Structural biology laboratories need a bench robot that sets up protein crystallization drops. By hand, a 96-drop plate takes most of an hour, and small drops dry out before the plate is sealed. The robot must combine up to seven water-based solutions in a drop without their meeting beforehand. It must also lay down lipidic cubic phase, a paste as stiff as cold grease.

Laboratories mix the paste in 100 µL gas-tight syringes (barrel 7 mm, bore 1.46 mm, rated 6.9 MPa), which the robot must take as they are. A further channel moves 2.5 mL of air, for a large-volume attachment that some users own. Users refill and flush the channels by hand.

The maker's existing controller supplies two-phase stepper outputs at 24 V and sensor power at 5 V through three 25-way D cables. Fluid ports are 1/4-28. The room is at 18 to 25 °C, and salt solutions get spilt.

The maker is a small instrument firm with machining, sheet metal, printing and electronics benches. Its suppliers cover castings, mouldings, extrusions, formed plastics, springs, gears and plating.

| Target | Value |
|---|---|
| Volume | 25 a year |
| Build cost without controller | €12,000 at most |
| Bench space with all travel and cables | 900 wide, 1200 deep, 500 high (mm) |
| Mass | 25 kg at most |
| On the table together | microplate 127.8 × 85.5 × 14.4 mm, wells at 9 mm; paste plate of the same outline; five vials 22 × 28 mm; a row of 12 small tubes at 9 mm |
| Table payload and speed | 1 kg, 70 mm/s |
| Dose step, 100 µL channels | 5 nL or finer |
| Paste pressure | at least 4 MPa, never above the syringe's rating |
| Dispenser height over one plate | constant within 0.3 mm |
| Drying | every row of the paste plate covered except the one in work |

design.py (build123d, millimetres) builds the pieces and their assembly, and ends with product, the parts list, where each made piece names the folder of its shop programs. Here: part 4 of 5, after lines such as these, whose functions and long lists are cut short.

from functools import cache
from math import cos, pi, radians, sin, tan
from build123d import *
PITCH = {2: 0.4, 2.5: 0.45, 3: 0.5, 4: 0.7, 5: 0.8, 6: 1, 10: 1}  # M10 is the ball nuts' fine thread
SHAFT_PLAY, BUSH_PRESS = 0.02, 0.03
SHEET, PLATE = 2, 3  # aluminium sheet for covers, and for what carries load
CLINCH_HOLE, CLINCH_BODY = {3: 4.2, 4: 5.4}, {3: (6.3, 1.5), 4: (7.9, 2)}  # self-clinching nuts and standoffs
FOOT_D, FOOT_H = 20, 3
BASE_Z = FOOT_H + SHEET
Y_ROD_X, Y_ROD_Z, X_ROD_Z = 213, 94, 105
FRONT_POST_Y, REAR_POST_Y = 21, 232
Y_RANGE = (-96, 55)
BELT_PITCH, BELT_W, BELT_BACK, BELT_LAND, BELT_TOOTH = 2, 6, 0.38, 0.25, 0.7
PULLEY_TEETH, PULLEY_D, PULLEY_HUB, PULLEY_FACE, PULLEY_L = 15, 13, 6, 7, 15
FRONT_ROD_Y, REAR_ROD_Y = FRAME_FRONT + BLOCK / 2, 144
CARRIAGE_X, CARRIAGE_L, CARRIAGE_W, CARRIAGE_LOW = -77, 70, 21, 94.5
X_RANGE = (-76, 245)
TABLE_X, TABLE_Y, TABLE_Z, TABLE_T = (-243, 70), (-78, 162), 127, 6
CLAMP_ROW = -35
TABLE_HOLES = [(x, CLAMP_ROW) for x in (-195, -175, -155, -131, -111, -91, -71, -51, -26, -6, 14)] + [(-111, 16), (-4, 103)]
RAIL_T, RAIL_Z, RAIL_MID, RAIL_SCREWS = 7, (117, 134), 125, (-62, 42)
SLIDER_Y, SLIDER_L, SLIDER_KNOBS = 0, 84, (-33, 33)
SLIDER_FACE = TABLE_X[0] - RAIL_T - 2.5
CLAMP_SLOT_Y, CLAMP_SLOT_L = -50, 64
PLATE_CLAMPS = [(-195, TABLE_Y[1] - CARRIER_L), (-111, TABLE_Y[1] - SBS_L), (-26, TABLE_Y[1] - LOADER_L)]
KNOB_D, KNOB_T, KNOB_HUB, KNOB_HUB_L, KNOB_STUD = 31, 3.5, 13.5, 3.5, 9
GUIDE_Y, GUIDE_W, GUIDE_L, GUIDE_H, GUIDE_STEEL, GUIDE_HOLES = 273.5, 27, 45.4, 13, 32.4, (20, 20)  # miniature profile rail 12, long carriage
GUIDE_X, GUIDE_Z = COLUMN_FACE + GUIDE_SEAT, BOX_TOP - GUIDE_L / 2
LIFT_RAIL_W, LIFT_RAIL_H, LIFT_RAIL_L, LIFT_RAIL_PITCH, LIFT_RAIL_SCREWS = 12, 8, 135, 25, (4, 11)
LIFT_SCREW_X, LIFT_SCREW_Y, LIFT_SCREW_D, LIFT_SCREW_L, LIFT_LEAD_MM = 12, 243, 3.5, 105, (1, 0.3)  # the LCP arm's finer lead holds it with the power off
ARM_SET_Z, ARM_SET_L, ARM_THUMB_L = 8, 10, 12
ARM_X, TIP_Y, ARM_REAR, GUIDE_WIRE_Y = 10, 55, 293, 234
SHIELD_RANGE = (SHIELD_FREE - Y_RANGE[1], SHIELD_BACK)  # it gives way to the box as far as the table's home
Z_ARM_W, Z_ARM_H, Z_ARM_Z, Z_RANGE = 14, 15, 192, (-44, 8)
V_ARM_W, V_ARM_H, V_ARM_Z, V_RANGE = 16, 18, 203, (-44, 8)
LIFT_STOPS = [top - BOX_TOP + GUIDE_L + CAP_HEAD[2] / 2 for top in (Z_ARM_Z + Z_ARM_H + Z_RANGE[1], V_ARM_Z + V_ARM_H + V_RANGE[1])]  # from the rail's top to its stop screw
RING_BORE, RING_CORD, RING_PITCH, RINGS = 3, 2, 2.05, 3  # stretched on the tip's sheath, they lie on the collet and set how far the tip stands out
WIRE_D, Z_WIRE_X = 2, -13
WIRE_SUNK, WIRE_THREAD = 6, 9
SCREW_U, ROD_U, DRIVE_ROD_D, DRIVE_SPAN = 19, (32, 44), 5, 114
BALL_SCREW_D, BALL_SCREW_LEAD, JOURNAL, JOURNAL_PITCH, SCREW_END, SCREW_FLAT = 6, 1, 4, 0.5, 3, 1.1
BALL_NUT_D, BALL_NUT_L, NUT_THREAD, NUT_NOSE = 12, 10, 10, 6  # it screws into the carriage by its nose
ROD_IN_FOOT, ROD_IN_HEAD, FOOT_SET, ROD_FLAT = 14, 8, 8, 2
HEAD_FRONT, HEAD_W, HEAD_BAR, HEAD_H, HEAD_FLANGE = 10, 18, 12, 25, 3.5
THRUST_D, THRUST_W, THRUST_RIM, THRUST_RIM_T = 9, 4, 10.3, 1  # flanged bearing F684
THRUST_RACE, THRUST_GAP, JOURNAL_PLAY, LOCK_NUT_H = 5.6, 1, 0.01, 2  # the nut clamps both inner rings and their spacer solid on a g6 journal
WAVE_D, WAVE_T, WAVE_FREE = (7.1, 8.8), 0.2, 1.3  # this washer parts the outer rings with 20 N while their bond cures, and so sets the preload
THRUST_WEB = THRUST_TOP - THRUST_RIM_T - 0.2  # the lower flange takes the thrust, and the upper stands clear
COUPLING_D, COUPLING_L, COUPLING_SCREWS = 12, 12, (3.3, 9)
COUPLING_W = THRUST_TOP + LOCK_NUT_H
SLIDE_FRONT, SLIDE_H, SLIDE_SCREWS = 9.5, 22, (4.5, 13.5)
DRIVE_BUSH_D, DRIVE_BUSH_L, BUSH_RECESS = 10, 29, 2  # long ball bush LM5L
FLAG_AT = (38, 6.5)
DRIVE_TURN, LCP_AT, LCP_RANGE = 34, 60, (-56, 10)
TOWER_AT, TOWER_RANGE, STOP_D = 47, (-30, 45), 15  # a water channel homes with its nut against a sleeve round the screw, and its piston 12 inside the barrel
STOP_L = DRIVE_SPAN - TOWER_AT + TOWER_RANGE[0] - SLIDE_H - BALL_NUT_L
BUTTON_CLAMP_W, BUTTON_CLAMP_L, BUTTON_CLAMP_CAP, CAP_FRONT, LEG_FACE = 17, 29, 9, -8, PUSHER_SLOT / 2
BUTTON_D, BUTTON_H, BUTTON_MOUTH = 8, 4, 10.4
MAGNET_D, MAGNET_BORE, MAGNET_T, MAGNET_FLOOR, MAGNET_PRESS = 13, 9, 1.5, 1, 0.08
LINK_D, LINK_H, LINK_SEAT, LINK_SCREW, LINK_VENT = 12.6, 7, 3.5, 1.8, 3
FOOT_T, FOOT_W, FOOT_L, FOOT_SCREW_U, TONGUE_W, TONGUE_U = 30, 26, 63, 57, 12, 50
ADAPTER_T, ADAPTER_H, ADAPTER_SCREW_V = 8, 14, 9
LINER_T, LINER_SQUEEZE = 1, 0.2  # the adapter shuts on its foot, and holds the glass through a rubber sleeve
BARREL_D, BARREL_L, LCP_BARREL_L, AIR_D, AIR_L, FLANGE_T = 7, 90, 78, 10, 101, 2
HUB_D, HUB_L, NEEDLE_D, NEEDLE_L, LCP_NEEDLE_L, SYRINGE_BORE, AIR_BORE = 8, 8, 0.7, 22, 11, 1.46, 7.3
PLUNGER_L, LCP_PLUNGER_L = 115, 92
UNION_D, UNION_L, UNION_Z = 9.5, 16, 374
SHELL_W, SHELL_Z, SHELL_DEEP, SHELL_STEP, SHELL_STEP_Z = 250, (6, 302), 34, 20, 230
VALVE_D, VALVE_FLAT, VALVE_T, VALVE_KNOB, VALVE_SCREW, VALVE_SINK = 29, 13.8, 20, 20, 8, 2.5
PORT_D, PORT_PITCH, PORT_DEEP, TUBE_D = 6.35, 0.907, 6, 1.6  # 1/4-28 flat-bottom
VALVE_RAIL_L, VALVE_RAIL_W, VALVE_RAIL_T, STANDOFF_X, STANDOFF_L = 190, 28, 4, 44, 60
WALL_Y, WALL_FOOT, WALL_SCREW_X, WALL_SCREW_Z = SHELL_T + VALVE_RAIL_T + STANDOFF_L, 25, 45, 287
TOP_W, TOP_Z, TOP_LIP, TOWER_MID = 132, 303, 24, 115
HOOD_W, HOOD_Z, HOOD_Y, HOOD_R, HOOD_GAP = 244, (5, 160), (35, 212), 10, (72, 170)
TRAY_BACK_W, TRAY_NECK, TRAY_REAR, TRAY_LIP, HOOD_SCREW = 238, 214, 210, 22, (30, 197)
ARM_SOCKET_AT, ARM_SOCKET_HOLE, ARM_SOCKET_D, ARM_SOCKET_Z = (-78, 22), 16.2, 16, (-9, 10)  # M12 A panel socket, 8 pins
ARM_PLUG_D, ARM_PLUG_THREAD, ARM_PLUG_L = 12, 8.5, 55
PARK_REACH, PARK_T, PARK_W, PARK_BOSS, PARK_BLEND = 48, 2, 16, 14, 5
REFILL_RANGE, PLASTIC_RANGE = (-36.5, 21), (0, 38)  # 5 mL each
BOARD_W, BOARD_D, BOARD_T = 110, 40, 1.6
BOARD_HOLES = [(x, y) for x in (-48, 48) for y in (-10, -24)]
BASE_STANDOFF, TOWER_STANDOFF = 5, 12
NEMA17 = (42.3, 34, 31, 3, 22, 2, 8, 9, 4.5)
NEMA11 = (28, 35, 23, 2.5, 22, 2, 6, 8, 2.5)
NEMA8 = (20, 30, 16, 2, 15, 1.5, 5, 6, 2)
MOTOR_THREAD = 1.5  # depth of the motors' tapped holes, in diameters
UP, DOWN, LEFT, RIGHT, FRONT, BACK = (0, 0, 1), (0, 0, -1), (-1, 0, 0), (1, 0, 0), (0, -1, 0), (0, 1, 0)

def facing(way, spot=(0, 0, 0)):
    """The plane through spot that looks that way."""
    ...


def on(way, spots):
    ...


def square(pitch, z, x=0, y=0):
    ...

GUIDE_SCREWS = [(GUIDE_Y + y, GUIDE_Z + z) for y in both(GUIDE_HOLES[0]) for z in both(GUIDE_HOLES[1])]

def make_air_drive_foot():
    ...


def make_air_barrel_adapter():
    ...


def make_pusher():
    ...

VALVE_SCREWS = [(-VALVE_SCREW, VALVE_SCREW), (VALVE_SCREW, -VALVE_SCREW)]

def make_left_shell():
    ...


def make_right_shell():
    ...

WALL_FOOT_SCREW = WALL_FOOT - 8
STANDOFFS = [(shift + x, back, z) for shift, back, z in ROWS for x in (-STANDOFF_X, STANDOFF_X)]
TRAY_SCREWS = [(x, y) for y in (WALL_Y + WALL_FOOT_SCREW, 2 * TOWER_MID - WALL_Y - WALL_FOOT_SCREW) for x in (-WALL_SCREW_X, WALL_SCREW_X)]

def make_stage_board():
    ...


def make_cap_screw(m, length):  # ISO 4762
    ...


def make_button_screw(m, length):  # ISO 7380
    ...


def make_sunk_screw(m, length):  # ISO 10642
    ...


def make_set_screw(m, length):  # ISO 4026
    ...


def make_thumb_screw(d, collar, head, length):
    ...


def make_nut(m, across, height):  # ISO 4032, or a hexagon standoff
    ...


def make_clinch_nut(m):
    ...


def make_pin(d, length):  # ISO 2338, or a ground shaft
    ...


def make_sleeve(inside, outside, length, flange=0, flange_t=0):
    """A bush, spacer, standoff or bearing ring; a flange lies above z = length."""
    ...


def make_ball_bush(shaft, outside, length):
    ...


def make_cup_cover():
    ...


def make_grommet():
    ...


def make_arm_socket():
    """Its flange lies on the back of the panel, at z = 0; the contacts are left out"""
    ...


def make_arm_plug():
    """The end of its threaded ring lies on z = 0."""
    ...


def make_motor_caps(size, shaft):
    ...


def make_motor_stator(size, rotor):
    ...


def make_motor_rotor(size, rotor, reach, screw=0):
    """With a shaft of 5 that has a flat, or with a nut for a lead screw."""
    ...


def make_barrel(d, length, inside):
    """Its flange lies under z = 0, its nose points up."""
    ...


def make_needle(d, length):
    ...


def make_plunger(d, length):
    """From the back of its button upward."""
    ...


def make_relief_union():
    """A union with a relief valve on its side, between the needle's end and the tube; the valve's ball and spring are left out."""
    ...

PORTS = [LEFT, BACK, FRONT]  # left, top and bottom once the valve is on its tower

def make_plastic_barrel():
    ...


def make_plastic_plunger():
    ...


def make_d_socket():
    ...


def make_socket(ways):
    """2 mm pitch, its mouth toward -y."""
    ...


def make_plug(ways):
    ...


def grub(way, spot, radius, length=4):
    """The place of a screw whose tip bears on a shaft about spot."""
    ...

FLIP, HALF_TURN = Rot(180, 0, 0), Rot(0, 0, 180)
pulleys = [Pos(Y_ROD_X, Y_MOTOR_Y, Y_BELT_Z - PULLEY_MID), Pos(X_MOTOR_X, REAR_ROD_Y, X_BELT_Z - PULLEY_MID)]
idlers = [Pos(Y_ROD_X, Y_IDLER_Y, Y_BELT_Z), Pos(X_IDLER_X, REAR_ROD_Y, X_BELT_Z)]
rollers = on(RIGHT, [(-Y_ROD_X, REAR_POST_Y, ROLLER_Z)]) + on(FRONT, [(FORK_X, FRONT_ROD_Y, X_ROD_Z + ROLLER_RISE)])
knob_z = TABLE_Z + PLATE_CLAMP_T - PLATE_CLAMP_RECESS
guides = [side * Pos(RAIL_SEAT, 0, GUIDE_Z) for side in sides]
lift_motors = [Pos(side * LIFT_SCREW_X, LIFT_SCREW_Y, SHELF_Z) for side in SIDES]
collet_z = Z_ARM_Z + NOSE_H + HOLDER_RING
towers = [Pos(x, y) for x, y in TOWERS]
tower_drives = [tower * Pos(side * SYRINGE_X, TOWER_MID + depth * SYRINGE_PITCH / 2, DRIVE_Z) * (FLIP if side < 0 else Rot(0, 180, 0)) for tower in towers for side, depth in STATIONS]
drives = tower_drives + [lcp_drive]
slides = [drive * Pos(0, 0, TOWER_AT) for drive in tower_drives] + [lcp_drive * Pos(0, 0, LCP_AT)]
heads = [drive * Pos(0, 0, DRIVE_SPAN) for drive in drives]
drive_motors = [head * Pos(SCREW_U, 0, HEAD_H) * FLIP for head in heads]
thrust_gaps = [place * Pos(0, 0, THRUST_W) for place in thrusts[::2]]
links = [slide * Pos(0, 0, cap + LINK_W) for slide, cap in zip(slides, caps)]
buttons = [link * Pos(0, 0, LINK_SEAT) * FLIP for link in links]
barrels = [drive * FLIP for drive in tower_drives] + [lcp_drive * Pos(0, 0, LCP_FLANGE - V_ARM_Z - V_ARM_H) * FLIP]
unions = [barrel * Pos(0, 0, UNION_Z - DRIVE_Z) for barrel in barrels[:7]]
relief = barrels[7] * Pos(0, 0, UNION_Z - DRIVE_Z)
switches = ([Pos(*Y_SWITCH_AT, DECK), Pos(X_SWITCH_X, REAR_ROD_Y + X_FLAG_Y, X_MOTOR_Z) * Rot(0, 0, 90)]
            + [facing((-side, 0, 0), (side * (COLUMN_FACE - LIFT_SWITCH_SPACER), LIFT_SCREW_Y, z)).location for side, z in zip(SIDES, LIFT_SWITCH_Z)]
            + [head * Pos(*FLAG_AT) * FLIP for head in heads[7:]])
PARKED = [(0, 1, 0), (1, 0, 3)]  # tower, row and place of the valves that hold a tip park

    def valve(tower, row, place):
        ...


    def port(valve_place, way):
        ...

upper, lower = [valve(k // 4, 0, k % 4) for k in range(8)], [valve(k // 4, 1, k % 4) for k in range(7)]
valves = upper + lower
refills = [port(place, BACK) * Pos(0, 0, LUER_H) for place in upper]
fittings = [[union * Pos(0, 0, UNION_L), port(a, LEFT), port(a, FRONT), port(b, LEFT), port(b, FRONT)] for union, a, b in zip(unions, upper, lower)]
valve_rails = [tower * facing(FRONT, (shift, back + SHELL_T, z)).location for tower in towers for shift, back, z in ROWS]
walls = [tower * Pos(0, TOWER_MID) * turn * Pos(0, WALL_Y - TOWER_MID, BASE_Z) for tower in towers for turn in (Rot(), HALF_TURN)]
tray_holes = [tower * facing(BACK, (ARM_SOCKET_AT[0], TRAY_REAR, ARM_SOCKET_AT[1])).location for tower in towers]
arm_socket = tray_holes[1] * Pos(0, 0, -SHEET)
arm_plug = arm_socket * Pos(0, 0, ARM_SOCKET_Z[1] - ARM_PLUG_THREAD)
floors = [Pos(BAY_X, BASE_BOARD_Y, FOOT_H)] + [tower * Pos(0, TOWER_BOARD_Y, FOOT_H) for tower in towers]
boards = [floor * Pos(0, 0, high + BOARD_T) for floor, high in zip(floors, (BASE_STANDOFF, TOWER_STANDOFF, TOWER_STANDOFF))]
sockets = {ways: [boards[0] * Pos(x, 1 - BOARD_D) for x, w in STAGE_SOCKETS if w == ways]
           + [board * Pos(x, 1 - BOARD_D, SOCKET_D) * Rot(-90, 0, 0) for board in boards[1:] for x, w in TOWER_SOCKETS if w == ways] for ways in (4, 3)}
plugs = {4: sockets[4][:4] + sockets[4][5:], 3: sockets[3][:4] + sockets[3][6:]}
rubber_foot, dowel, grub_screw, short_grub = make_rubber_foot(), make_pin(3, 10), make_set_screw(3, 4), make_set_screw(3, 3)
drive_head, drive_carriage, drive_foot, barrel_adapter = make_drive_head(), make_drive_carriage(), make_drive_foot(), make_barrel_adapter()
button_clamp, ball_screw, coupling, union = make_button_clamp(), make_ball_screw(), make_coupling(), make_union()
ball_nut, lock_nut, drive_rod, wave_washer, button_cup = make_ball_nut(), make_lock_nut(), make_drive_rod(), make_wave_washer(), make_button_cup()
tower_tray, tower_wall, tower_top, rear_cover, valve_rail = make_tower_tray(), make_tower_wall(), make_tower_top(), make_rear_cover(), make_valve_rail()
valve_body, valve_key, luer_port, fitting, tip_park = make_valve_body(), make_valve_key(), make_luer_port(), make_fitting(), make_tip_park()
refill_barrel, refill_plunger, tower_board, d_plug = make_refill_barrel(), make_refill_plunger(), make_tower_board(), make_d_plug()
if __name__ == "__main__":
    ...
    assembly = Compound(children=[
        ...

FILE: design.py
        *[place * Pos(0, 0, (THRUST_GAP - WAVE_FREE) / 2) * wave_washer for place in thrust_gaps],  # Wave washer
        *[place * Pos(u, 0, -ROD_IN_FOOT) * drive_rod for place in drives for u in ROD_U],  # Drive rod
        *[place * grub(FRONT, (u, 0, -FOOT_SET), ROD_FLAT, 6) * make_set_screw(3, 6) for place in drives for u in ROD_U],  # Drive rod set screw
        *[place * Pos(SCREW_U, 0, -STOP_L) * make_sleeve(THRUST_RIM + 0.2, STOP_D, STOP_L) for place in heads[:7]],  # Stop sleeve
        *[place * Pos(SCREW_U, 0, -4) * make_sleeve(JOURNAL + 0.02, 2 * JOURNAL + BUSH_PRESS, 4, 12, 1) for place in drives],  # End bush
        *[place * Pos(SCREW_U, 0) * ball_screw for place in drives],  # Ball screw
        *[place * Pos(SCREW_U, 0, COUPLING_W - LOCK_NUT_H) * lock_nut for place in heads],  # Bearing nut
        *[place * Pos(SCREW_U, 0, COUPLING_W) * coupling for place in heads],  # Coupling
        *[place * grub(LEFT, (SCREW_U, 0, COUPLING_W + w), flat) * grub_screw for place in heads for w, flat in zip(COUPLING_SCREWS, (SCREW_FLAT, 2))],  # Coupling set screw
        *[place * make_motor_caps(NEMA11, 5) for place in drive_motors],  # Drive motor case
        *[place * make_motor_stator(NEMA11, 14) for place in drive_motors],  # Drive stator
        *[place * make_motor_rotor(NEMA11, 14, 8.5) for place in drive_motors],  # Drive rotor
        *[place * Pos(spot) * make_cap_screw(2.5, 6) for place in drive_motors for spot in square(NEMA11[2], HEAD_FLANGE)],  # Drive motor screw
        *[place * drive_carriage for place in slides],  # Drive carriage

        *[place * Pos(SCREW_U, 0, SLIDE_H) * ball_nut for place in slides],  # Ball nut
        *[place * grub(FRONT, (SCREW_U, 0, SLIDE_H - NUT_NOSE / 2), NUT_THREAD / 2, 3) * short_grub for place in slides],  # Nut set screw
        *[place * Pos(u, 0, (SLIDE_H - DRIVE_BUSH_L) / 2) * make_ball_bush(DRIVE_ROD_D, DRIVE_BUSH_D - SHAFT_PLAY, DRIVE_BUSH_L) for place in slides for u in ROD_U],  # Drive bush
        slides[7] * Pos(*FLAG_AT, SLIDE_H - 6) * make_pin(2, 16),  # Air flag-1
        slides[8] * Pos(*FLAG_AT, SLIDE_H - 6) * make_pin(2, 24),  # LCP flag-1
        *[place * button_clamp for place in slides[:8]],  # Button clamp
        slides[8] * make_pusher(),  # Pusher-1
        *[slide * place * make_sunk_screw(3, 8) for slide in slides for place in on(LEFT, [(LEG_FACE, 0, w) for w in SLIDE_SCREWS])],  # Button clamp screw
        *[place * Pos(0, 0, -MAGNET_T) * make_sleeve(MAGNET_BORE, MAGNET_D - SHAFT_PLAY, MAGNET_T) for place in links],  # Link magnet
        *[place * button_cup for place in links],  # Button cup
        links[8] * Pos(0, 0, LINK_H) * make_cup_cover(),  # Cup cover-1
        *[place * grub(LEFT, (0, 0, LINK_SCREW), BUTTON_D / 2, 2) * make_set_screw(2, 2) for place in links[:8]],  # Button set screw
        links[8] * grub(LEFT, (0, 0, LINK_SCREW), BUTTON_D / 2, 2) * make_set_screw(2, 2),  # Pusher set screw-1
        *[place * drive_foot for place in drives[:7]],  # Drive foot
        drives[7] * make_air_drive_foot(),  # Air drive foot-1
        *[place * Pos(FOOT_SCREW_U, 0, -FOOT_T - PLATE) * FLIP * make_button_screw(4, 10) for place in tower_drives],  # Foot screw
        *[place * Pos(0, 0, -FOOT_T) * barrel_adapter for place in drives[:7]],  # Barrel adapter
        drives[7] * Pos(0, 0, -FOOT_T) * make_air_barrel_adapter(),  # Air barrel adapter-1
        *[drive * place * make_cap_screw(3, 12) for drive in tower_drives for place in on(LEFT, [(3 - ADAPTER_T, v, ADAPTER_H / 2 - FOOT_T) for v in (-ADAPTER_SCREW_V, ADAPTER_SCREW_V)])],  # Adapter screw
        *[place * Pos(0, 0, -FOOT_T) * make_sleeve(BARREL_D, BARREL_D + 2 * LINER_T, ADAPTER_H) for place in drives[:7]],  # Barrel liner
        drives[7] * Pos(0, 0, -FOOT_T) * make_sleeve(AIR_D, AIR_D + 2 * LINER_T, ADAPTER_H),  # Air barrel liner-1
        *[place * make_barrel(BARREL_D, BARREL_L, SYRINGE_BORE) for place in barrels[:7]],  # Syringe barrel
        *[place * Pos(0, 0, BARREL_L) * make_needle(BARREL_D, NEEDLE_L) for place in barrels[:7]],  # Syringe needle
        *[place * make_plunger(SYRINGE_BORE, PLUNGER_L) for place in buttons[:7]],  # Syringe plunger
        barrels[7] * make_barrel(AIR_D, AIR_L, AIR_BORE),  # Air barrel-1
        barrels[7] * Pos(0, 0, AIR_L) * make_needle(AIR_D, LCP_NEEDLE_L),  # Air needle-1
        buttons[7] * make_plunger(AIR_BORE, PLUNGER_L + AIR_L - BARREL_L),  # Air plunger-1
        barrels[8] * make_barrel(BARREL_D, LCP_BARREL_L, SYRINGE_BORE),  # LCP barrel-1
        barrels[8] * Pos(0, 0, LCP_BARREL_L) * make_needle(BARREL_D, LCP_NEEDLE_L),  # LCP needle-1
        buttons[8] * make_plunger(SYRINGE_BORE, LCP_PLUNGER_L),  # LCP plunger-1
        *[place * union for place in unions],  # Gripper union
        relief * make_relief_union(),  # Relief union-1

        *[tower * Pos(0, 0, FOOT_H) * tower_tray for tower in towers],  # Tower tray
        *[place * tower_wall for place in walls],  # Tower wall
        *[wall * facing(way, (x, y, z)).location * make_clinch_nut(4) for wall in walls for way, y, z in ((UP, WALL_FOOT_SCREW, PLATE), (BACK, PLATE, WALL_SCREW_Z - BASE_Z)) for x in (-WALL_SCREW_X, WALL_SCREW_X)],  # Wall nut
        *[tower * place * make_clinch_nut(3) for tower in towers for place in on(DOWN, [(x, HOOD_SCREW[1], HOOD_Z[1] - 2 * SHEET) for x in (-HOOD_SCREW[0], HOOD_SCREW[0])])],  # Tray nut
        *[tower * place * make_button_screw(4, 8) for tower in towers for place in on(DOWN, [(x, y, FOOT_H) for x, y in TRAY_SCREWS])],  # Tray screw
        *[tower * Pos(0, TOWER_MID, TOP_Z) * tower_top for tower in towers],  # Tower top
        *[wall * place * make_button_screw(4, 8) for wall in walls for place in on(FRONT, [(x, -PLATE, WALL_SCREW_Z - BASE_Z) for x in (-WALL_SCREW_X, WALL_SCREW_X)])],  # Top screw
        *[place * valve_rail for place in valve_rails],  # Valve rail
        *[rail * Pos(x, 0) * make_sunk_screw(4, 12) for rail in valve_rails for x in (-STANDOFF_X, STANDOFF_X)],  # Valve rail screw
        *[rail * Pos(x, 0, -VALVE_RAIL_T) * FLIP * make_nut(4, 7, STANDOFF_L - SHELL_STEP) for rail in valve_rails[::2] for x in (-STANDOFF_X, STANDOFF_X)],  # Upper standoff
        *[rail * Pos(x, 0, -VALVE_RAIL_T) * FLIP * make_nut(4, 7, STANDOFF_L) for rail in valve_rails[1::2] for x in (-STANDOFF_X, STANDOFF_X)],  # Lower standoff
        *[tower * place * make_button_screw(4, 10) for tower in towers for place in on(BACK, [(x, WALL_Y + PLATE, z) for x, _, z in STANDOFFS])],  # Standoff screw
        towers[0] * facing(FRONT, (0, SHELL_DEEP, 0)).location * make_left_shell(),  # Left shell-1
        towers[1] * facing(FRONT, (0, SHELL_DEEP, 0)).location * make_right_shell(),  # Right shell-1
        *[tower * Pos(0, 0, HOOD_Z[1]) * rear_cover for tower in towers],  # Rear cover
        *[tower * Pos(x, HOOD_SCREW[1], HOOD_Z[1]) * make_thumb_screw(10, 0, 5, 6) for tower in towers for x in (-HOOD_SCREW[0], HOOD_SCREW[0])],  # Cover thumb screw
        tray_holes[0] * make_grommet(),  # Grommet-1
        arm_socket * make_arm_socket(),  # Arm socket-1
        tray_holes[1] * make_nut(ARM_SOCKET_D, 19, 3),  # Socket nut-1
        arm_plug * make_arm_plug(),  # Arm plug-1
        *[valve(*where) * Pos(0, 0, -PARK_T) * turn * tip_park for where, turn in zip(PARKED, (Rot(), HALF_TURN))],  # Tip park
        *[place * valve_body for place in valves],  # Valve body
        *[place * valve_key for place in valves],  # Valve key
        *[place * Pos(x, y, VALVE_T - VALVE_SINK) * make_cap_screw(2.5, 25) for place in valves for x, y in VALVE_SCREWS],  # Valve screw
        *[port(place, BACK) * luer_port for place in valves],  # Luer port
        *[place * refill_barrel for place in refills[:7]],  # Refill barrel
        *[place * refill_plunger for place in refills[:7]],  # Refill plunger
        refills[7] * make_plastic_barrel(),  # Plastic barrel-1
        refills[7] * make_plastic_plunger(),  # Plastic plunger-1
        *[place * fitting for place in fittings[0]],  # Green fitting
        *[place * fitting for place in fittings[1]],  # Red fitting
        *[place * fitting for place in fittings[2]],  # Blue fitting
        *[place * fitting for place in fittings[3]],  # Yellow fitting
        *[place * fitting for place in fittings[4]],  # Purple fitting
        *[place * fitting for place in fittings[5]],  # Orange fitting
        *[place * fitting for place in fittings[6]],  # White fitting
        port(upper[7], LEFT) * fitting,  # Black fitting-1
        relief * Pos(0, 0, UNION_L) * fitting,  # Black fitting-2

        *[floors[0] * Pos(x, y) * make_sleeve(3, CLINCH_HOLE[3], BASE_STANDOFF) for x, y in BOARD_HOLES],  # Base standoff
        *[floor * Pos(x, y) * make_sleeve(3, CLINCH_HOLE[3], TOWER_STANDOFF) for floor in floors[1:] for x, y in BOARD_HOLES],  # Tray standoff
        boards[0] * Pos(0, 0, -BOARD_T) * make_stage_board(),  # Stage board-1
        *[place * Pos(0, 0, -BOARD_T) * tower_board for place in boards[1:]],  # Tower board
        *[place * Pos(x, y) * make_button_screw(3, 6) for place in boards for x, y in BOARD_HOLES],  # Board screw
        boards[0] * make_d_socket(),  # D socket-1
        *[place * d_plug for place in boards[1:]],  # D plug
        *[place * make_socket(4) for place in sockets[4]],  # Motor socket
        *[place * make_socket(3) for place in sockets[3]],  # Switch socket
        *[place * make_plug(4) for place in plugs[4]],  # Motor plug
        *[place * make_plug(3) for place in plugs[3]],  # Switch plug
    ])

    # ================================================================ Product
    def of(name, *numbers):
        return [f"{name}-{k}" for k in numbers]

    def every(name, count):
        return of(name, *range(1, count + 1))

    def nth(k, *names):
        """The k-th set of copies: a name stands for one copy in a set, (name, count) for several."""
        sets = [(name, 1) if isinstance(name, str) else name for name in names]
        return [f"{name}-{(k - 1) * count + j + 1}" for name, count in sets for j in range(count)]

    def rounded(vector):
        return [round(value, 4) + 0 for value in Vector(vector)]

    def spot(place, *local):
        return rounded((place * Pos(*local)).position)

    def way_in(place, way):
        return rounded((place * Pos(way)).position - place.position)

    def made(material, finish, **more):
        return {"material": material, "finish": finish, **more}

    def bought(name, material, finish, grams, **more):
        return {"bought": name, "material": material, "finish": finish, "grams": grams, **more}

    def thread(d, start, end, male=False, pitch=None):
        return {"male": male, "d": d, "pitch": pitch or PITCH[d], "from": rounded(start), "to": rounded(end)}

    def tapped_in(d, way, spots, depth, pitch=None):
        return [thread(d, mouth, Vector(mouth) - Vector(way) * depth, pitch=pitch) for mouth in spots]

    BLACK, STEEL = "black anodised", "stainless steel"
    MILLED, FLAT, STAINLESS, ACETAL = made("aluminium 6061-T6", BLACK), made("aluminium 5052-H32", BLACK), made("stainless steel 303", STEEL), "acetal (POM)"
    made_pieces = {
        **dict.fromkeys(["Base", "Left post", "Idler post", "Roller post", "Belt post", "Idler yoke", "Y motor stand", "Y motor block", "Front left block", "Front right block",
                         "Motor block", "Idler block", "X carriage", "Fork", "Slider rail", "Lift column", "Lift lid", "Drive head", "Drive foot",
                         "Air drive foot", "Barrel adapter", "Air barrel adapter", "Button clamp", "Belt clamp"], MILLED),
        **dict.fromkeys(["Base cover", "Brace", "X motor plate", "Clamp plate", "Back fence", "Shield angle", "Motor shelf", "Tower tray", "Tower wall", "Tower top", "Rear cover", "Valve rail"], FLAT),
        "Table": {**MILLED, "threads": tapped_in(5, UP, [(x, y, 0) for x, y in TABLE_HOLES], TABLE_T)},
        "Drive carriage": {**MILLED, "threads": tapped_in(NUT_THREAD, UP, [(SCREW_U, 0, SLIDE_H)], NUT_NOSE + 1.5)},
        "Tip arm": {**MILLED, "threads": tapped_in(WIRE_D, UP, [(Z_WIRE_X + ARM_X, GUIDE_WIRE_Y - TIP_Y, Z_ARM_H)], WIRE_SUNK + 1)},
        "LCP arm": {**MILLED, "threads": tapped_in(WIRE_D, UP, [(0, GUIDE_WIRE_Y - TIP_Y, V_ARM_H)], WIRE_SUNK + 1)},
        "Lift tube": made("aluminium 6063-T6", BLACK),
        "Clamp knob": {**STAINLESS, "threads": [thread(5, (0, 0, -KNOB_STUD), (0, 0, -1.5), True)]},
        **dict.fromkeys(["Screw stub", "Tip holder", "Tip collet", "Nose cup"], STAINLESS),
        "Button cup": made("stainless steel 430", STEEL),
        **dict.fromkeys(["Tube guide", "Cable guide"], made("stainless steel 304", STEEL, threads=[thread(WIRE_D, (0, 0, 0), (0, 0, WIRE_THREAD), True)])),
        **dict.fromkeys(["Slider", "Plate clamp"], made(ACETAL, "black plastic")),
        "Loading block": made(ACETAL, "#d8d8de plastic"),
        "Pusher": made(ACETAL, "#ece9e0 plastic"),
        "Shield": made("acrylic", "clear"),
        "Plate carrier": made("acrylic", "#dfe2e2 plastic"),
        **dict.fromkeys(["Left shell", "Right shell"], made("ABS", "#85888a plastic")),
        "Tip park": made("PA12", "#c9c9c6 plastic"),
        **dict.fromkeys(["Stage board", "Tower board"], made("FR4", "green plastic")),
    }
    standard_parts = {
        "ISO4762 M2x4": ["Lift stop screw"], "ISO4762 M2x5": ["Lift motor screw"], "ISO4762 M2x6": ["Switch screw"], "ISO4762 M2.5x6": ["Drive motor screw"], "ISO4762 M2.5x8": ["Slider stop screw"], "ISO4762 M2.5x25": ["Valve screw"],
        "ISO4762 M3x8": ["Lift rail screw"], "ISO4762 M3x10": ["Tension screw", "Motor plate screw", "Guide screw"], "ISO4762 M3x12": ["Adapter screw"],
        "ISO4762 M3x16": ["Cup screw"], "ISO4762 M3x20": ["Stand screw"], "ISO4762 M3x25": ["Y motor screw"], "ISO4762 M6x25": ["Base screw"],
        "ISO7380 M2.5x6": ["Shield screw"], "ISO7380 M3x6": ["Board screw", "X motor screw"], "ISO7380 M3x16": ["Roller screw"],
        "ISO7380 M3x8": ["Cover screw", "Belt clamp screw", "Chain screw", "Shelf screw", "Clip screw"],
        "ISO7380 M4x8": ["Tray screw", "Top screw"], "ISO7380 M4x10": ["Foot screw", "Standoff screw"],
        "ISO10642 M2.5x8": ["Slider rail screw"], "ISO10642 M3x8": ["Fence screw", "Button clamp screw"], "ISO10642 M3x10": ["Lid screw", "Brace screw"],
        "ISO10642 M3x12": ["Table screw"], "ISO10642 M4x12": ["Valve rail screw"],
        "ISO4026 M3x3": ["Holder set screw", "Nut set screw"], "ISO4026 M3x6": ["Bush set screw", "Drive rod set screw", "Rail jam screw"], "ISO4026 M3x8": ["Yoke lock screw"],
        "ISO4026 M3x4": ["Pulley set screw", "Y rod set screw", "X rod set screw", "Coupling set screw"], "ISO4026 M3x10": ["Stub set screw"], "ISO4026 M2x2": ["Button set screw", "Pusher set screw"],
        "ISO4032 M2": ["Guide nut"], "ISO4032 M2.5": ["Shield nut"], "ISO4035 M4x0.5": ["Bearing nut"], "CLINCH M3": ["Tray nut"], "CLINCH M4": ["Wall nut"],
        "ISO2338 2x6": ["Datum pin"], "ISO2338 2x12": ["Cup pin"], "ISO2338 2x14": ["Y flag", "X flag"], "ISO2338 2x16": ["Air flag"], "ISO2338 2x24": ["LCP flag"],
        "ISO2338 3x10": ["Post dowel", "Column dowel", "Shelf dowel"], "ISO2338 3x16": ["Y idler pin"], "ISO2338 3x20": ["Roller pin", "X idler pin"],
        "BEARING 623": ["Roller inner ring", "Roller"],
        "STANDOFF M3x5": ["Base standoff"], "STANDOFF M3x12": ["Tray standoff"], "ORING 3x2": ["Collet ring"], "FOOT 20x3": ["Rubber foot"],
    }

    def motor(names, label, size, grams, case_finish, stator_finish):
        holes = tapped_in(size[3], UP, square(size[2], 0), MOTOR_THREAD * size[3])
        return {names[0]: bought(label, "aluminium", case_finish, grams[0], threads=holes), names[1]: bought(label, "steel", stator_finish, grams[1]), names[2]: bought(label, "steel", "steel", grams[2])}

    def syringe(name, label, grams):
        return {f"{name} barrel": bought(label, "glass", "clear", grams), f"{name} needle": bought(label, "stainless steel 316", STEEL, 1), f"{name} plunger": bought(label, "stainless steel 316", STEEL, grams / 2)}

    def thumb_screw(d, length, grams):
        return bought(f"knurled thumb screw M3x{length}, head {d}", "steel", "black plastic", grams, threads=[thread(3, (0, 0, 0), (0, 0, -length), True)])

    def port_thread(start, end, male=False):
        return thread(PORT_D, start, end, male, PORT_PITCH)

    COLOURS = {"Green": "#1e8a35", "Red": "#e0301e", "Blue": "#2370d8", "Yellow": "#f0d520", "Purple": "#8a2a96", "Orange": "#f57c1a", "White": "#eeeeec", "Black": "#1a1a1a"}
    nipple = [port_thread((0, 0, 3), (0, 0, -PORT_DEEP), True)]
    LIFT_MOTOR, LCP_LIFT_MOTOR = [f"linear stepper motor NEMA 8, 0.4 A, with lead screw {LIFT_SCREW_D} x {lead}" for lead in LIFT_LEAD_MM]
    RAIL_12, BALL_SCREW, VALVE = "miniature profile rail 12 x 135 with long preloaded carriage", "stainless ball screw 6 x 1 with preloaded nut, nose M10x1", "PTFE three-port plug valve, 1/4-28"
    IDLER, THRUST = "idler pulley 2 mm pitch, 15 teeth, with stainless ball bearings, bore 3", "stainless flanged ball bearing F684ZZ, 4 x 9 x 4"
    AIR_SYRINGE, ARM_SOCKET = "gas-tight syringe 2.5 mL, rated 0.6 MPa or more", "M12 A-coded panel socket with its nut, 8 pins, rear mount, 30 V, 2 A"
    bought_pieces = {
        **motor(["Stage motor case", "Stage stator", "Stage rotor"], "stepper motor NEMA 17, 0.53 A, 0.2 N m", NEMA17, (55, 120, 45), "aluminium", "blackened steel"),
        **motor(["Lift motor case", "Lift stator", "Lift rotor"], LIFT_MOTOR, NEMA8, (12, 35, 10), "aluminium", "blackened steel"),
        **motor(["LCP lift motor case", "LCP lift stator", "LCP lift rotor"], LCP_LIFT_MOTOR, NEMA8, (12, 35, 10), "aluminium", "blackened steel"),
        **motor(["Drive motor case", "Drive stator", "Drive rotor"], "stepper motor NEMA 11, 0.67 A, 0.05 N m, shaft cut to 8.5", NEMA11, (35, 65, 20), "black paint", "dark grey paint"),
        **{name: bought(label, "stainless steel 303", STEEL, 8, threads=[thread(2.5, (0, 0, 0), (0, 0, 4.5), True)]) for name, label in (("Lift screw", LIFT_MOTOR), ("LCP lift screw", LCP_LIFT_MOTOR))},
        "Lift rail": bought(RAIL_12, STEEL, STEEL, 87, threads=tapped_in(2, RIGHT, [(LIFT_RAIL_H, 0, -z) for z in LIFT_STOPS], 5)),
        "Guide block": bought(RAIL_12, STEEL, STEEL, 50, threads=tapped_in(3, RIGHT, [(GUIDE_H, y - GUIDE_Y, z - GUIDE_Z) for y, z in GUIDE_SCREWS], 3.5)),
        "Guide seal": bought(RAIL_12, ACETAL, "#b5482e plastic", 2),
        "Ball screw": bought(BALL_SCREW, STEEL, STEEL, 26, threads=[thread(JOURNAL, (0, 0, DRIVE_SPAN + THRUST_WEB), (0, 0, DRIVE_SPAN + COUPLING_W + 0.3), True, JOURNAL_PITCH)]),
        "Ball nut": bought(BALL_SCREW, STEEL, STEEL, 9, threads=[thread(NUT_THREAD, (0, 0, 0), (0, 0, -NUT_NOSE), True)]),
        "Thrust inner ring": bought(THRUST, STEEL, STEEL, 0.3),
        "Thrust outer ring": bought(THRUST, STEEL, STEEL, 0.8),
        "Bearing spacer": bought("inner ring spacer 4.1 x 5.5 x 1", STEEL, STEEL, 0.08),
        "Wave washer": bought("wave spring washer for bearing 684, 7.1 x 8.8 x 0.2, 1.3 high, 20 N at 1.0", "spring steel", "steel", 0.04, flexible=True),
        "Link magnet": bought("ring magnet 13 x 9 x 1.5, neodymium N35, magnetised along its axis, holds 9 N", "neodymium magnet", "nickel", 0.8),
        "Cup cover": bought("self-adhesive cover cap 12 x 0.5, white", "PVC", "#ece9e0 plastic", 0.08),
        "Collet nose": bought("silicone tube 1.4 x 4.8, cut to 5", "silicone", "black rubber", 0.1),
        "Coupling": bought("rigid coupling 3 to 5, 12 x 12", "aluminium", "aluminium", 3, threads=tapped_in(3, LEFT, [(-COUPLING_D / 2, 0, w) for w in COUPLING_SCREWS], 3.5)),
        "Y rod": bought("hardened ground shaft 10 h6 x 432", "stainless steel 420", "chrome", 262),
        "X rod": bought("hardened ground shaft 10 h6 x 436", "stainless steel 420", "chrome", 264),
        "Drive rod": bought("hardened ground shaft 5 h6 x 136 with a set screw flat", "stainless steel 420", "chrome", 21),
        **dict.fromkeys(["Y bush", "X bush"], bought("stainless linear ball bush KH 1026", STEEL, STEEL, 15)),
        "Drive bush": bought("stainless long linear ball bush LM5L, 5 x 10 x 29", STEEL, STEEL, 9),
        "End bush": bought("flanged sintered bush 4 x 8 x 5", "sintered bronze", "bronze", 2),
        "Lid bush": bought("flanged plastic bush 4 x 6 x 6", ACETAL, "white plastic", 0.2),
        "Roller spacer": bought("spacer sleeve 3.2 x 5 x 5", "aluminium", "aluminium", 0.2),
        "Switch spacer": bought("spacer sleeve 2.2 x 4 x 1.5", "aluminium", "aluminium", 0.04),
        "Stop sleeve": bought("spacer sleeve 10.5 x 15 x 5", "aluminium", "aluminium", 1.2),
        "Barrel liner": bought("EPDM tube 7 x 9, cut to 14", "rubber EPDM", "black rubber", 0.4),
        "Air barrel liner": bought("EPDM tube 10 x 12, cut to 14", "rubber EPDM", "black rubber", 0.6),
        "Shield felt": bought("self-adhesive felt strip 3 thick, cut to 3.5 x 60", "felt", "black rubber", 0.2),
        "Pulley": bought("timing pulley 2 mm pitch, 15 teeth, bore 5", "aluminium", "aluminium", 4, threads=tapped_in(3, LEFT, [(-PULLEY_D / 2, 0, PULLEY_HUB / 2)], 4)),
        "Idler": bought(IDLER, "aluminium", "aluminium", 1.5),
        "Idler race": bought(IDLER, STEEL, STEEL, 0.5),
        "Y belt": bought("open-ended timing belt 2 mm pitch, 6 wide, cut to 560", "rubber", "black rubber", 5),
        "X belt": bought("open-ended timing belt 2 mm pitch, 6 wide, cut to 814", "rubber", "black rubber", 7),
        "Cable chain": bought("cable chain 12 x 10, radius 22, with bars that snap open, end brackets and cable ties", "PA6", "black plastic", 14),
        "Home switch": bought("slotted optical switch 5 V 20 mA with leads", "PC", "black plastic", 1),
        "Shield knob": thumb_screw(12, 8, 3) | {"finish": "aluminium"},
        "Arm thumb screw": thumb_screw(10, ARM_THUMB_L, 1.5),
        "Nose thumb screw": thumb_screw(10, 5, 1),
        "Cover thumb screw": thumb_screw(10, 6, 1),
        "Upper standoff": bought("hexagon standoff M4x40", "aluminium", "aluminium", 4, threads=[thread(4, (0, 0, 0), (0, 0, STANDOFF_L - SHELL_STEP))]),
        "Lower standoff": bought("hexagon standoff M4x60", "aluminium", "aluminium", 6, threads=[thread(4, (0, 0, 0), (0, 0, STANDOFF_L))]),
        "Tube clip": bought("nylon P-clip 6", "PA6", "#e8e8e4 plastic", 0.5),
        "Grommet": bought("blind rubber grommet for a hole of 16", "rubber", "black rubber", 1),
        "Arm socket": bought(ARM_SOCKET, "brass", "nickel", 20, threads=[thread(ARM_SOCKET_D, (0, 0, 0), (0, 0, ARM_SOCKET_Z[1]), True, 1.5), thread(ARM_PLUG_D, (0, 0, 1), (0, 0, ARM_SOCKET_Z[1]), pitch=1)]),
        "Socket nut": bought(ARM_SOCKET, "brass", "nickel", 3, threads=[thread(ARM_SOCKET_D, (0, 0, 0), (0, 0, 3), pitch=1.5)]),
        "Arm plug": bought("M12 A-coded straight plug, 8 pins, with cable gland, 30 V, 2 A", "PA6", "black plastic", 23, threads=[thread(ARM_PLUG_D, (0, 0, 0), (0, 0, ARM_PLUG_THREAD), True, 1)]),
        "Tip": bought("seven-bore FEP microtip 1.6 with a sheath of 3.2, in one piece with its seven tubes", "PTFE", "#f2f2f2 plastic", 0.6),  # FEP is listed as PTFE
        **syringe("Syringe", "gas-tight syringe 100 uL", 7), **syringe("LCP", "gas-tight syringe 100 uL, short needle", 7), **syringe("Air", AIR_SYRINGE, 12),
        "Air plunger": bought(AIR_SYRINGE, "aluminium", BLACK, 6),
        "Gripper union": bought("gripper union 1/4-28 for a 0.7 needle", "stainless steel 316", "aluminium", 6, threads=[port_thread((0, 0, UNION_L), (0, 0, UNION_L - PORT_DEEP))]),
        "Relief union": bought("gripper union 1/4-28 for a 0.7 needle, with a relief valve of 0.3 MPa in its side, made to order", "stainless steel 316", "aluminium", 11, threads=[port_thread((0, 0, UNION_L), (0, 0, UNION_L - PORT_DEEP))]),
        "Valve body": bought(VALVE, "PTFE", "white plastic", 26, threads=[port_thread(Vector(way) * VALVE_FLAT + (0, 0, VALVE_T / 2), Vector(way) * (VALVE_FLAT - PORT_DEEP) + (0, 0, VALVE_T / 2)) for way in PORTS]),
        "Valve key": bought(VALVE, "PTFE", "black plastic", 7),
        "Luer port": bought("female Luer adapter 1/4-28", "PP", "#e6e8ea plastic", 0.6, threads=nipple),
        **{f"{colour} fitting": bought("gripper tube fitting 1/4-28 for 1.6 tube", "PP", f"{tone} plastic", 0.7, threads=nipple) for colour, tone in COLOURS.items()},
        "Refill barrel": bought("ground glass syringe 5 mL", "glass", "clear", 11),
        "Refill plunger": bought("ground glass syringe 5 mL", "glass", "#d5d9df plastic", 12),
        "Plastic barrel": bought("disposable syringe 5 mL", "PP", "clear", 3),
        "Plastic plunger": bought("disposable syringe 5 mL", "PP", "white plastic", 2),
        "Microplate": bought("96-well crystallization plate, ANSI/SLAS", "PS", "clear", 55, prop=True),
        "Sandwich glass": bought("LCP sandwich plate, ANSI/SLAS", "glass", "clear", 27, prop=True),
        "Sandwich spacer": bought("LCP sandwich plate, ANSI/SLAS", "PET", "#d9b35c plastic", 2, prop=True),
        "Vial": bought("glass vial 22 x 28", "glass", "clear", 6, prop=True),
        "D plug": bought("25-way D plug, right-angled, with board locks and 4-40 nuts, 3 A", "PBT", "steel", 12),
        "D socket": bought("25-way D socket, right-angled, with board locks and 4-40 nuts, 3 A", "PBT", "steel", 12),
        "Motor socket": bought("4-way keyed header 2 mm, 2 A", "PA6", "white plastic", 0.3),
        "Switch socket": bought("3-way keyed header 2 mm, 2 A", "PA6", "white plastic", 0.2),
        "Motor plug": bought("4-way crimp plug 2 mm, 2 A", "PA6", "white plastic", 0.3),
        "Switch plug": bought("3-way crimp plug 2 mm, 2 A", "PA6", "white plastic", 0.2),
    }
    pieces = {**{name: {"folder": name.lower().replace(" ", "_"), **entry} for name, entry in made_pieces.items()},
              **{name: {"bought": size, **({"material": "stainless steel 304", "finish": STEEL} if size.startswith("ISO") else {"material": STEEL, "finish": STEEL} if size.startswith("BEARING") else {})} for size, names in standard_parts.items() for name in names}, **bought_pieces}

    # ---- What moves as one
    CHANNELS = [*(f"syringe {k}" for k in range(1, 8)), "air syringe", "LCP plunger"]

    def lift_part(k, part):
        return f"{'LCP lift' if k == 2 else 'Lift'} {part}-1"

    def syringe_part(k, part):
        return f"Syringe {part}-{k}" if k < 8 else f"{'Air' if k == 8 else 'LCP'} {part}-1"

    def button_screw(k):
        return f"Button set screw-{k}" if k < 9 else "Pusher set screw-1"

    def slide_copies(k):
        return (nth(k, "Drive carriage", "Ball nut", "Nut set screw", ("Drive bush", 2), ("Button clamp screw", 2), "Link magnet", "Button cup")
                + (["Pusher-1", "Cup cover-1", "LCP flag-1"] if k == 9 else of("Button clamp", k) + ["Air flag-1"] * (k == 8)))

    def spindle_copies(k):
        return nth(k, "Ball screw", "Bearing nut", "Coupling", ("Coupling set screw", 2), "Drive rotor", ("Thrust inner ring", 2), "Bearing spacer")

    def arm_copies(k):
        return [lift_part(k, "screw")] + nth(k, "Lift rail", ("Lift rail screw", 2), ("Rail jam screw", 2), "Lift stop screw", "Screw stub", "Guide nut", "Tube clip", "Clip screw")

    bodies = {
        "base": [],
        "frame": [*every("Y rod", 2), *every("X rod", 2), "Front left block-1", "Front right block-1", "Motor block-1", "Idler block-1", *every("Y rod set screw", 4), *every("X rod set screw", 4),
                  "Brace-1", *every("Brace screw", 2), "X motor plate-1", *every("Motor plate screw", 2), *every("X motor screw", 4), "X belt-1", "X idler pin-1", "Y flag-1", "Chain screw-2",
                  *nth(2, "Stage motor case", "Stage stator", "Idler race", "Home switch", ("Switch screw", 2)), "Clamp plate-1", *nth(1, ("Belt clamp screw", 2))],
        "table": ["X carriage-1", *every("X bush", 2), "X flag-1", "Fork-1", "Roller spacer-1", "Roller screw-1", "Roller inner ring-2", "Table-1", *every("Table screw", 6), "Datum pin-1",
                  "Back fence-1", *every("Fence screw", 3), "Slider rail-1", *every("Slider rail screw", 2), "Slider stop screw-1", "Plate carrier-1",
                  "Sandwich glass-1", "Sandwich spacer-1", "Microplate-1", "Loading block-1", *every("Vial", 5), "Belt clamp-1", *nth(2, ("Belt clamp screw", 2))],
        "shield": ["Slider-1", "Shield angle-1", "Shield felt-1", "Shield-1", *every("Shield screw", 2), *every("Shield nut", 2), *every("Shield knob", 2)],
        "tip arm": ["Tip arm-1", *arm_copies(1), "Stub set screw-1", "Tip holder-1", "Holder set screw-1", "Tube guide-1"],
        "tip": ["Tip collet-1", "Collet nose-1", "Tip-1", *every("Collet ring", RINGS)],
        "LCP arm": ["LCP arm-1", *arm_copies(2), "Arm thumb screw-1", "Cable guide-1", "Nose cup-1", *every("Cup pin", 2), "Cup screw-1", "Nose thumb screw-1", "LCP barrel-1", "LCP needle-1",
                    *nth(9, "Drive head", ("Thrust outer ring", 2), "Wave washer", ("Drive rod", 2), ("Drive rod set screw", 2), "End bush", "Drive motor case", "Drive stator", ("Drive motor screw", 4)),
                    *nth(6, "Home switch", ("Switch screw", 2))],
        **{f"{axis} motor": nth(k, "Stage rotor", "Pulley", "Pulley set screw") for k, axis in enumerate("YX", 1)},
        **{f"{axis} idler": of("Idler", k) for k, axis in enumerate("YX", 1)},
        **{f"{axis} roller": of("Roller", k) for k, axis in enumerate("YX", 1)},
        **{f"{axis} motor": [lift_part(k, "rotor")] for k, axis in enumerate("ZV", 1)},
        **{name: slide_copies(k) + [syringe_part(k, "plunger"), button_screw(k)] for k, name in enumerate(CHANNELS, 1)},
        **{f"{name} motor": spindle_copies(k) for k, name in enumerate(CHANNELS, 1)},
        **{f"valve {k}": of("Valve key", k) for k in range(1, len(valves) + 1)},
        **{f"refill {k}": of("Refill plunger", k) if k < 8 else ["Plastic plunger-1"] for k in range(1, len(refills) + 1)},
        **{f"{body} {k}": of(name, k) for body, name in (("clamp", "Plate clamp"), ("knob", "Clamp knob")) for k in range(1, len(PLATE_CLAMPS) + 1)},
    }

    def slide(name, carrier, body, at, axis, travel, **more):
        return {"name": name, "type": "slide", "on": carrier, "moves": body, "at": rounded(at), "axis": list(axis), "range": list(travel), **more}

    def hinge(body, carrier, place, **more):
        return {"name": body, "type": "hinge", "on": carrier, "moves": body, "at": spot(place, 0, 0, 0), "axis": way_in(place, UP), **more}

    joints = [
        slide("Y", "base", "frame", (Y_ROD_X, FRONT_POST_Y, Y_ROD_Z), BACK, Y_RANGE),  # X homes first; on its way right, Y stands far enough forward for the shield to pass the lift box
        slide("X", "frame", "table", (CARRIAGE_X, REAR_ROD_Y, X_ROD_Z), RIGHT, X_RANGE),
        slide("Z", "base", "tip arm", guides[0].position, UP, Z_RANGE),
        slide("V", "base", "LCP arm", guides[1].position, UP, V_RANGE),
        *[slide(name, "base", name, spot(place, ROD_U[0], 0, 0), UP, TOWER_RANGE) for name, place in zip(CHANNELS[:8], slides)],
        slide("LCP plunger", "LCP arm", "LCP plunger", spot(slides[8], ROD_U[0], 0, 0), UP, LCP_RANGE),
        slide("shield", "table", "shield", (SLIDER_FACE, SLIDER_Y, RAIL_MID), BACK, SHIELD_RANGE, comes_out=True, holds_by=["Shield felt-1", "Slider rail-1"]),  # slid back by hand for each new plate; it comes off at the front
        slide("tip float", "tip arm", "tip", (-ARM_X, TIP_Y, collet_z), UP, (0, 5), lifts_off=True),
        hinge("Y motor", "base", pulleys[0]), hinge("Y idler", "base", idlers[0]), hinge("Y roller", "base", rollers[0]),
        hinge("X motor", "frame", pulleys[1]), hinge("X idler", "frame", idlers[1]), hinge("X roller", "table", rollers[1]),
        *[hinge(f"{axis} motor", "base", place) for axis, place in zip("ZV", lift_motors)],
        *[hinge(f"{name} motor", "LCP arm" if name == "LCP plunger" else "base", place) for name, place in zip(CHANNELS, drive_motors)],
        *[hinge(f"valve {k}", "base", place, holds_by=nth(k, "Valve key", "Valve body")) for k, place in enumerate(valves, 1)],
        *[slide(f"refill {k}", "base", f"refill {k}", place.position, UP, REFILL_RANGE, comes_out=True, holds_by="load") for k, place in enumerate(refills[:7], 1)],  # each rests on its water
        slide("refill 8", "base", "refill 8", refills[7].position, UP, PLASTIC_RANGE, comes_out=True, holds_by=["Plastic plunger-1", "Plastic barrel-1"]),
        *[hinge(f"knob {k}", "table", Pos(x, CLAMP_ROW, knob_z), type="screw", pitch=PITCH[5], range=[0, 8 * 360], comes_out=True, after={"shield": SHIELD_RANGE[1]})
          for k, (x, _) in enumerate(PLATE_CLAMPS, 1)],
        *[slide(f"clamp {k}", "table", f"clamp {k}", (x, CLAMP_ROW, TABLE_Z), BACK, (round(CLAMP_ROW - y - CLAMP_SLOT_Y - (CLAMP_SLOT_L - 5) / 2, 1), 0), after={f"knob {k}": 180},
                holds_by=nth(k, "Clamp knob", "Plate clamp")) for k, (x, y) in enumerate(PLATE_CLAMPS, 1)],
    ]

    stops = [*[{"joint": name, "at": TOWER_RANGE[0], "between": nth(k, "Ball nut", "Stop sleeve")} for k, name in enumerate(CHANNELS[:7], 1)],
             *[{"joint": axis, "at": travel[1], "between": [f"Lift stop screw-{k}", f"Guide seal-{2 * k - 1}"]} for k, (axis, travel) in enumerate(zip("ZV", (Z_RANGE, V_RANGE)), 1)],
             {"joint": "shield", "at": SHIELD_RANGE[1], "between": ["Slider-1", "Slider stop screw-1"]}]
    couples = [  # each belt runs, and pulls its slide by the clamp, 30 a turn; it is listed with the body that carries its pulleys
        *[{"follows": f"{axis} motor", "drive": axis, "ratio": (360 if axis == "Y" else -360) / (PULLEY_TEETH * BELT_PITCH), "between": [f"Pulley-{k}", clamp], "belt": f"{axis} belt-1"}
          for k, axis, clamp in ((1, "Y", "Idler block-1"), (2, "X", "Belt clamp-1"))],
        *[{"follows": f"{axis} idler", "drive": f"{axis} motor", "between": nth(k, "Idler", "Pulley"), "belt": f"{axis} belt-1"} for k, axis in enumerate("YX", 1)],
        *[{"follows": f"{axis} roller", "drive": axis, "between": [f"Roller-{k}", f"{axis} rod-1"], "friction": True} for k, axis in enumerate("YX", 1)],
        *[{"follows": f"{axis} motor", "drive": axis, "ratio": -360 / LIFT_LEAD_MM[k - 1], "between": [lift_part(k, "rotor"), lift_part(k, "screw")], "unit": True} for k, axis in enumerate("ZV", 1)],
        *[{"follows": f"{name} motor", "drive": name, "ratio": (360 if k == 9 else -360) / BALL_SCREW_LEAD, "between": nth(k, "Ball screw", "Ball nut"), "unit": True} for k, name in enumerate(CHANNELS, 1)],
    ]

    def joined(kind, copies, holders):
        return [[copy, holders[k * len(holders) // len(copies)], kind] for k, copy in enumerate(copies)]

    FEET = every("Drive foot", 7) + ["Air drive foot-1", "LCP arm-1"]
    BOARDS, D_CONNECTORS = ["Stage board-1", *every("Tower board", 2)], ["D socket-1", *every("D plug", 2)]
    LINERS = every("Barrel liner", 7) + ["Air barrel liner-1"]
    # Glue in a round seat is retaining compound. Set screws on shafts and rods, the belt clamps' and valves' screws, the bearing nuts, the stub's set screw and the lift screws' threads take a thread locker.
    joins = [
        *joined("glue", every("Rubber foot", 12), ["Base cover-1", *every("Tower tray", 2)]),
        *joined("glue", ["Roller pin-1", "Y idler pin-1", "X idler pin-1", "Y flag-1", "X flag-1", "Air flag-1", "LCP flag-1", "Datum pin-1"],
                ["Roller post-1", "Idler yoke-1", "Idler block-1", "Idler block-1", "X carriage-1", "Drive carriage-8", "Drive carriage-9", "Table-1"]),
        ["Roller inner ring-1", "Roller pin-1", "press"], ["Shield felt-1", "Shield angle-1", "glue"],
        *joined("press", every("X bush", 2), ["X carriage-1"]), *joined("press", every("Y bush", 3), ["Left post-1", "Idler post-1", "Belt post-1"]),
        *joined("press", every("Lid bush", 2), ["Lift lid-1"]),
        *joined("glue", every("Cup pin", 2), ["Nose cup-1"]), *joined("glue", every("Shelf dowel", 2), every("Lift column", 2)),
        *joined("press", every("Collet ring", RINGS) + ["Collet nose-1"], ["Tip-1"]), ["Collet nose-1", "Tip collet-1", "press"],
        *joined("glue", every("Drive rod", 18), every("Drive head", 9)),
        *joined("glue", every("Thrust outer ring", 18), every("Drive head", 9)),
        *joined("glue", every("Link magnet", 8), every("Button clamp", 8)), ["Link magnet-9", "Pusher-1", "press"], ["Cup cover-1", "Button cup-9", "glue"],
        *[[*nth(k, "Button cup", "Link magnet"), "glue" if k == 8 else "magnet"] for k in range(1, 10)],  # the air syringe's wide seal drags more than a magnet holds, and a relief valve guards its glass
        *joined("glue", every("Drive bush", 18), every("Drive carriage", 9)),
        *joined("press", every("End bush", 9), FEET),
        *joined("press", every("Syringe barrel", 7) + ["Air barrel-1"], LINERS), *joined("clamp", LINERS, every("Barrel adapter", 7) + ["Air barrel adapter-1"]),
        *joined("press", every("Gripper union", 7), every("Syringe needle", 7)),  # the tube's end is pushed over the needle, and the union grips both
        ["Relief union-1", "Air needle-1", "press"],
        *joined("rests", every("Stop sleeve", 7), every("Drive head", 7)),
        *joined("press", every("Refill barrel", 7) + ["Plastic barrel-1"], every("Luer port", 8)),
        *joined("press", every("Base standoff", 4) + every("Tray standoff", 8), ["Base cover-1", *every("Tower tray", 2)]),
        *joined("press", every("Wall nut", 16), every("Tower wall", 4)), *joined("press", every("Tray nut", 4), every("Tower tray", 2)),
        *joined("solder", D_CONNECTORS, BOARDS),
        *joined("solder", every("Motor socket", 14), [BOARDS[0]] * 4 + [BOARDS[1]] * 5 + [BOARDS[2]] * 5),
        *joined("solder", every("Switch socket", 8), [BOARDS[0]] * 2 + BOARDS[1:]),
        *joined("press", every("Motor plug", 13), every("Motor socket", 4) + of("Motor socket", *range(6, 15))),
        *joined("press", every("Switch plug", 6), every("Switch socket", 4) + of("Switch socket", 7, 8)),
        *joined("rests", ["Plate carrier-1", "Microplate-1", "Loading block-1"], ["Table-1"]),
        ["Sandwich glass-1", "Plate carrier-1", "rests"], *joined("rests", every("Vial", 5), ["Loading block-1"]),
    ]

    # ---- Order of assembly
    def put(copies, way=None, travel=40, **more):
        return {"put": [copies] if isinstance(copies, str) else copies, **({"from": list(way), "travel": travel} if way else {}), **more}

    def group(name, steps, way=None, travel=40, **more):
        return [{"group": name, "steps": steps}, put(f"@{name}", way, travel, **more)]

    def switch_steps(k):
        spacers = [nth(k - 2, ("Switch spacer", 2))] if k in (3, 4) else []
        return [put(copies, way_in(switches[k - 1], UP), 20) for copies in (*spacers, of("Home switch", k), nth(k, ("Switch screw", 2)))]

    def board_steps(k, motor_sockets, switch_sockets):
        return [*group(f"board {k}", [put(BOARDS[k - 1]), put([D_CONNECTORS[k - 1]] + of("Motor socket", *motor_sockets) + of("Switch socket", *switch_sockets), UP, 20)], FRONT, 180),
                put(nth(k, ("Board screw", 4)), UP, 160)]

    def drive_steps(k):
        out, side, up, down = (way_in(drives[k - 1], way) for way in (LEFT, FRONT, UP, DOWN))
        carriage = [put(of("Drive carriage", k)), put(nth(k, ("Drive bush", 2)) + {8: ["Air flag-1"], 9: ["LCP flag-1"]}.get(k, []), up), put(nth(k, "Ball screw", "Ball nut"), up, 110),
                    put(of("Nut set screw", k), side, 10), put("Pusher-1" if k == 9 else of("Button clamp", k), out, 25), put(nth(k, ("Button clamp screw", 2)), out, 25),
                    put(of("Link magnet", k), up, 15), put(of("Button cup", k), up, 15), *[put("Cup cover-1", up, 10)] * (k == 9)]
        return [put(of("Drive head", k)), put(nth(2 * k - 1, "Thrust inner ring", "Thrust outer ring"), down, 25),
                *(switch_steps(k - 3) if k > 7 else [put(of("Stop sleeve", k), down, 15)]), put(nth(k, ("Drive rod", 2)), down, 25), *group(f"carriage {k}", carriage, down, 160),
                put(of("Bearing spacer", k), up, 25), put(of("Wave washer", k), up, 25), put(nth(2 * k, "Thrust inner ring", "Thrust outer ring"), up, 25),
                put(of("Bearing nut", k), up, 25), put(of("Coupling", k), up, 25), put(f"Coupling set screw-{2 * k - 1}", out, 30), put(nth(k, "Drive motor case", "Drive stator", "Drive rotor"), up, 15),
                put(f"Coupling set screw-{2 * k}", out, 30), put(nth(k, ("Drive motor screw", 4)), down, 30)]

    def syringe_parts(k):
        return [syringe_part(k, part) for part in ("barrel", "needle", "plunger")]

    def tower_drive_steps(k):
        """The foot comes with its syringe, whose button finds the cone of its seat."""
        out, side, down = (way_in(drives[k - 1], way) for way in (LEFT, FRONT, DOWN))
        foot = [put(FEET[k - 1]), put(of("End bush", k), DOWN, 10), *group(f"syringe {k}", [put(syringe_parts(k)), put(LINERS[k - 1], UP, 110)], out, 20),
                put(of("Barrel adapter", k) if k < 8 else "Air barrel adapter-1", out, 15), put(nth(k, ("Adapter screw", 2)), out, 20)]
        return [*drive_steps(k), *group(f"foot {k}", foot, down, 80), put(nth(k, ("Drive rod set screw", 2)), side, 20), put(of("Button set screw", k), out, 10)]

    def wall_steps(k):
        nuts = nth(k, ("Wall nut", 4))
        return [put(of("Tower wall", k)), put(nuts[:2], UP, 10), put(nuts[2:], way_in(walls[k - 1], BACK), 10)]
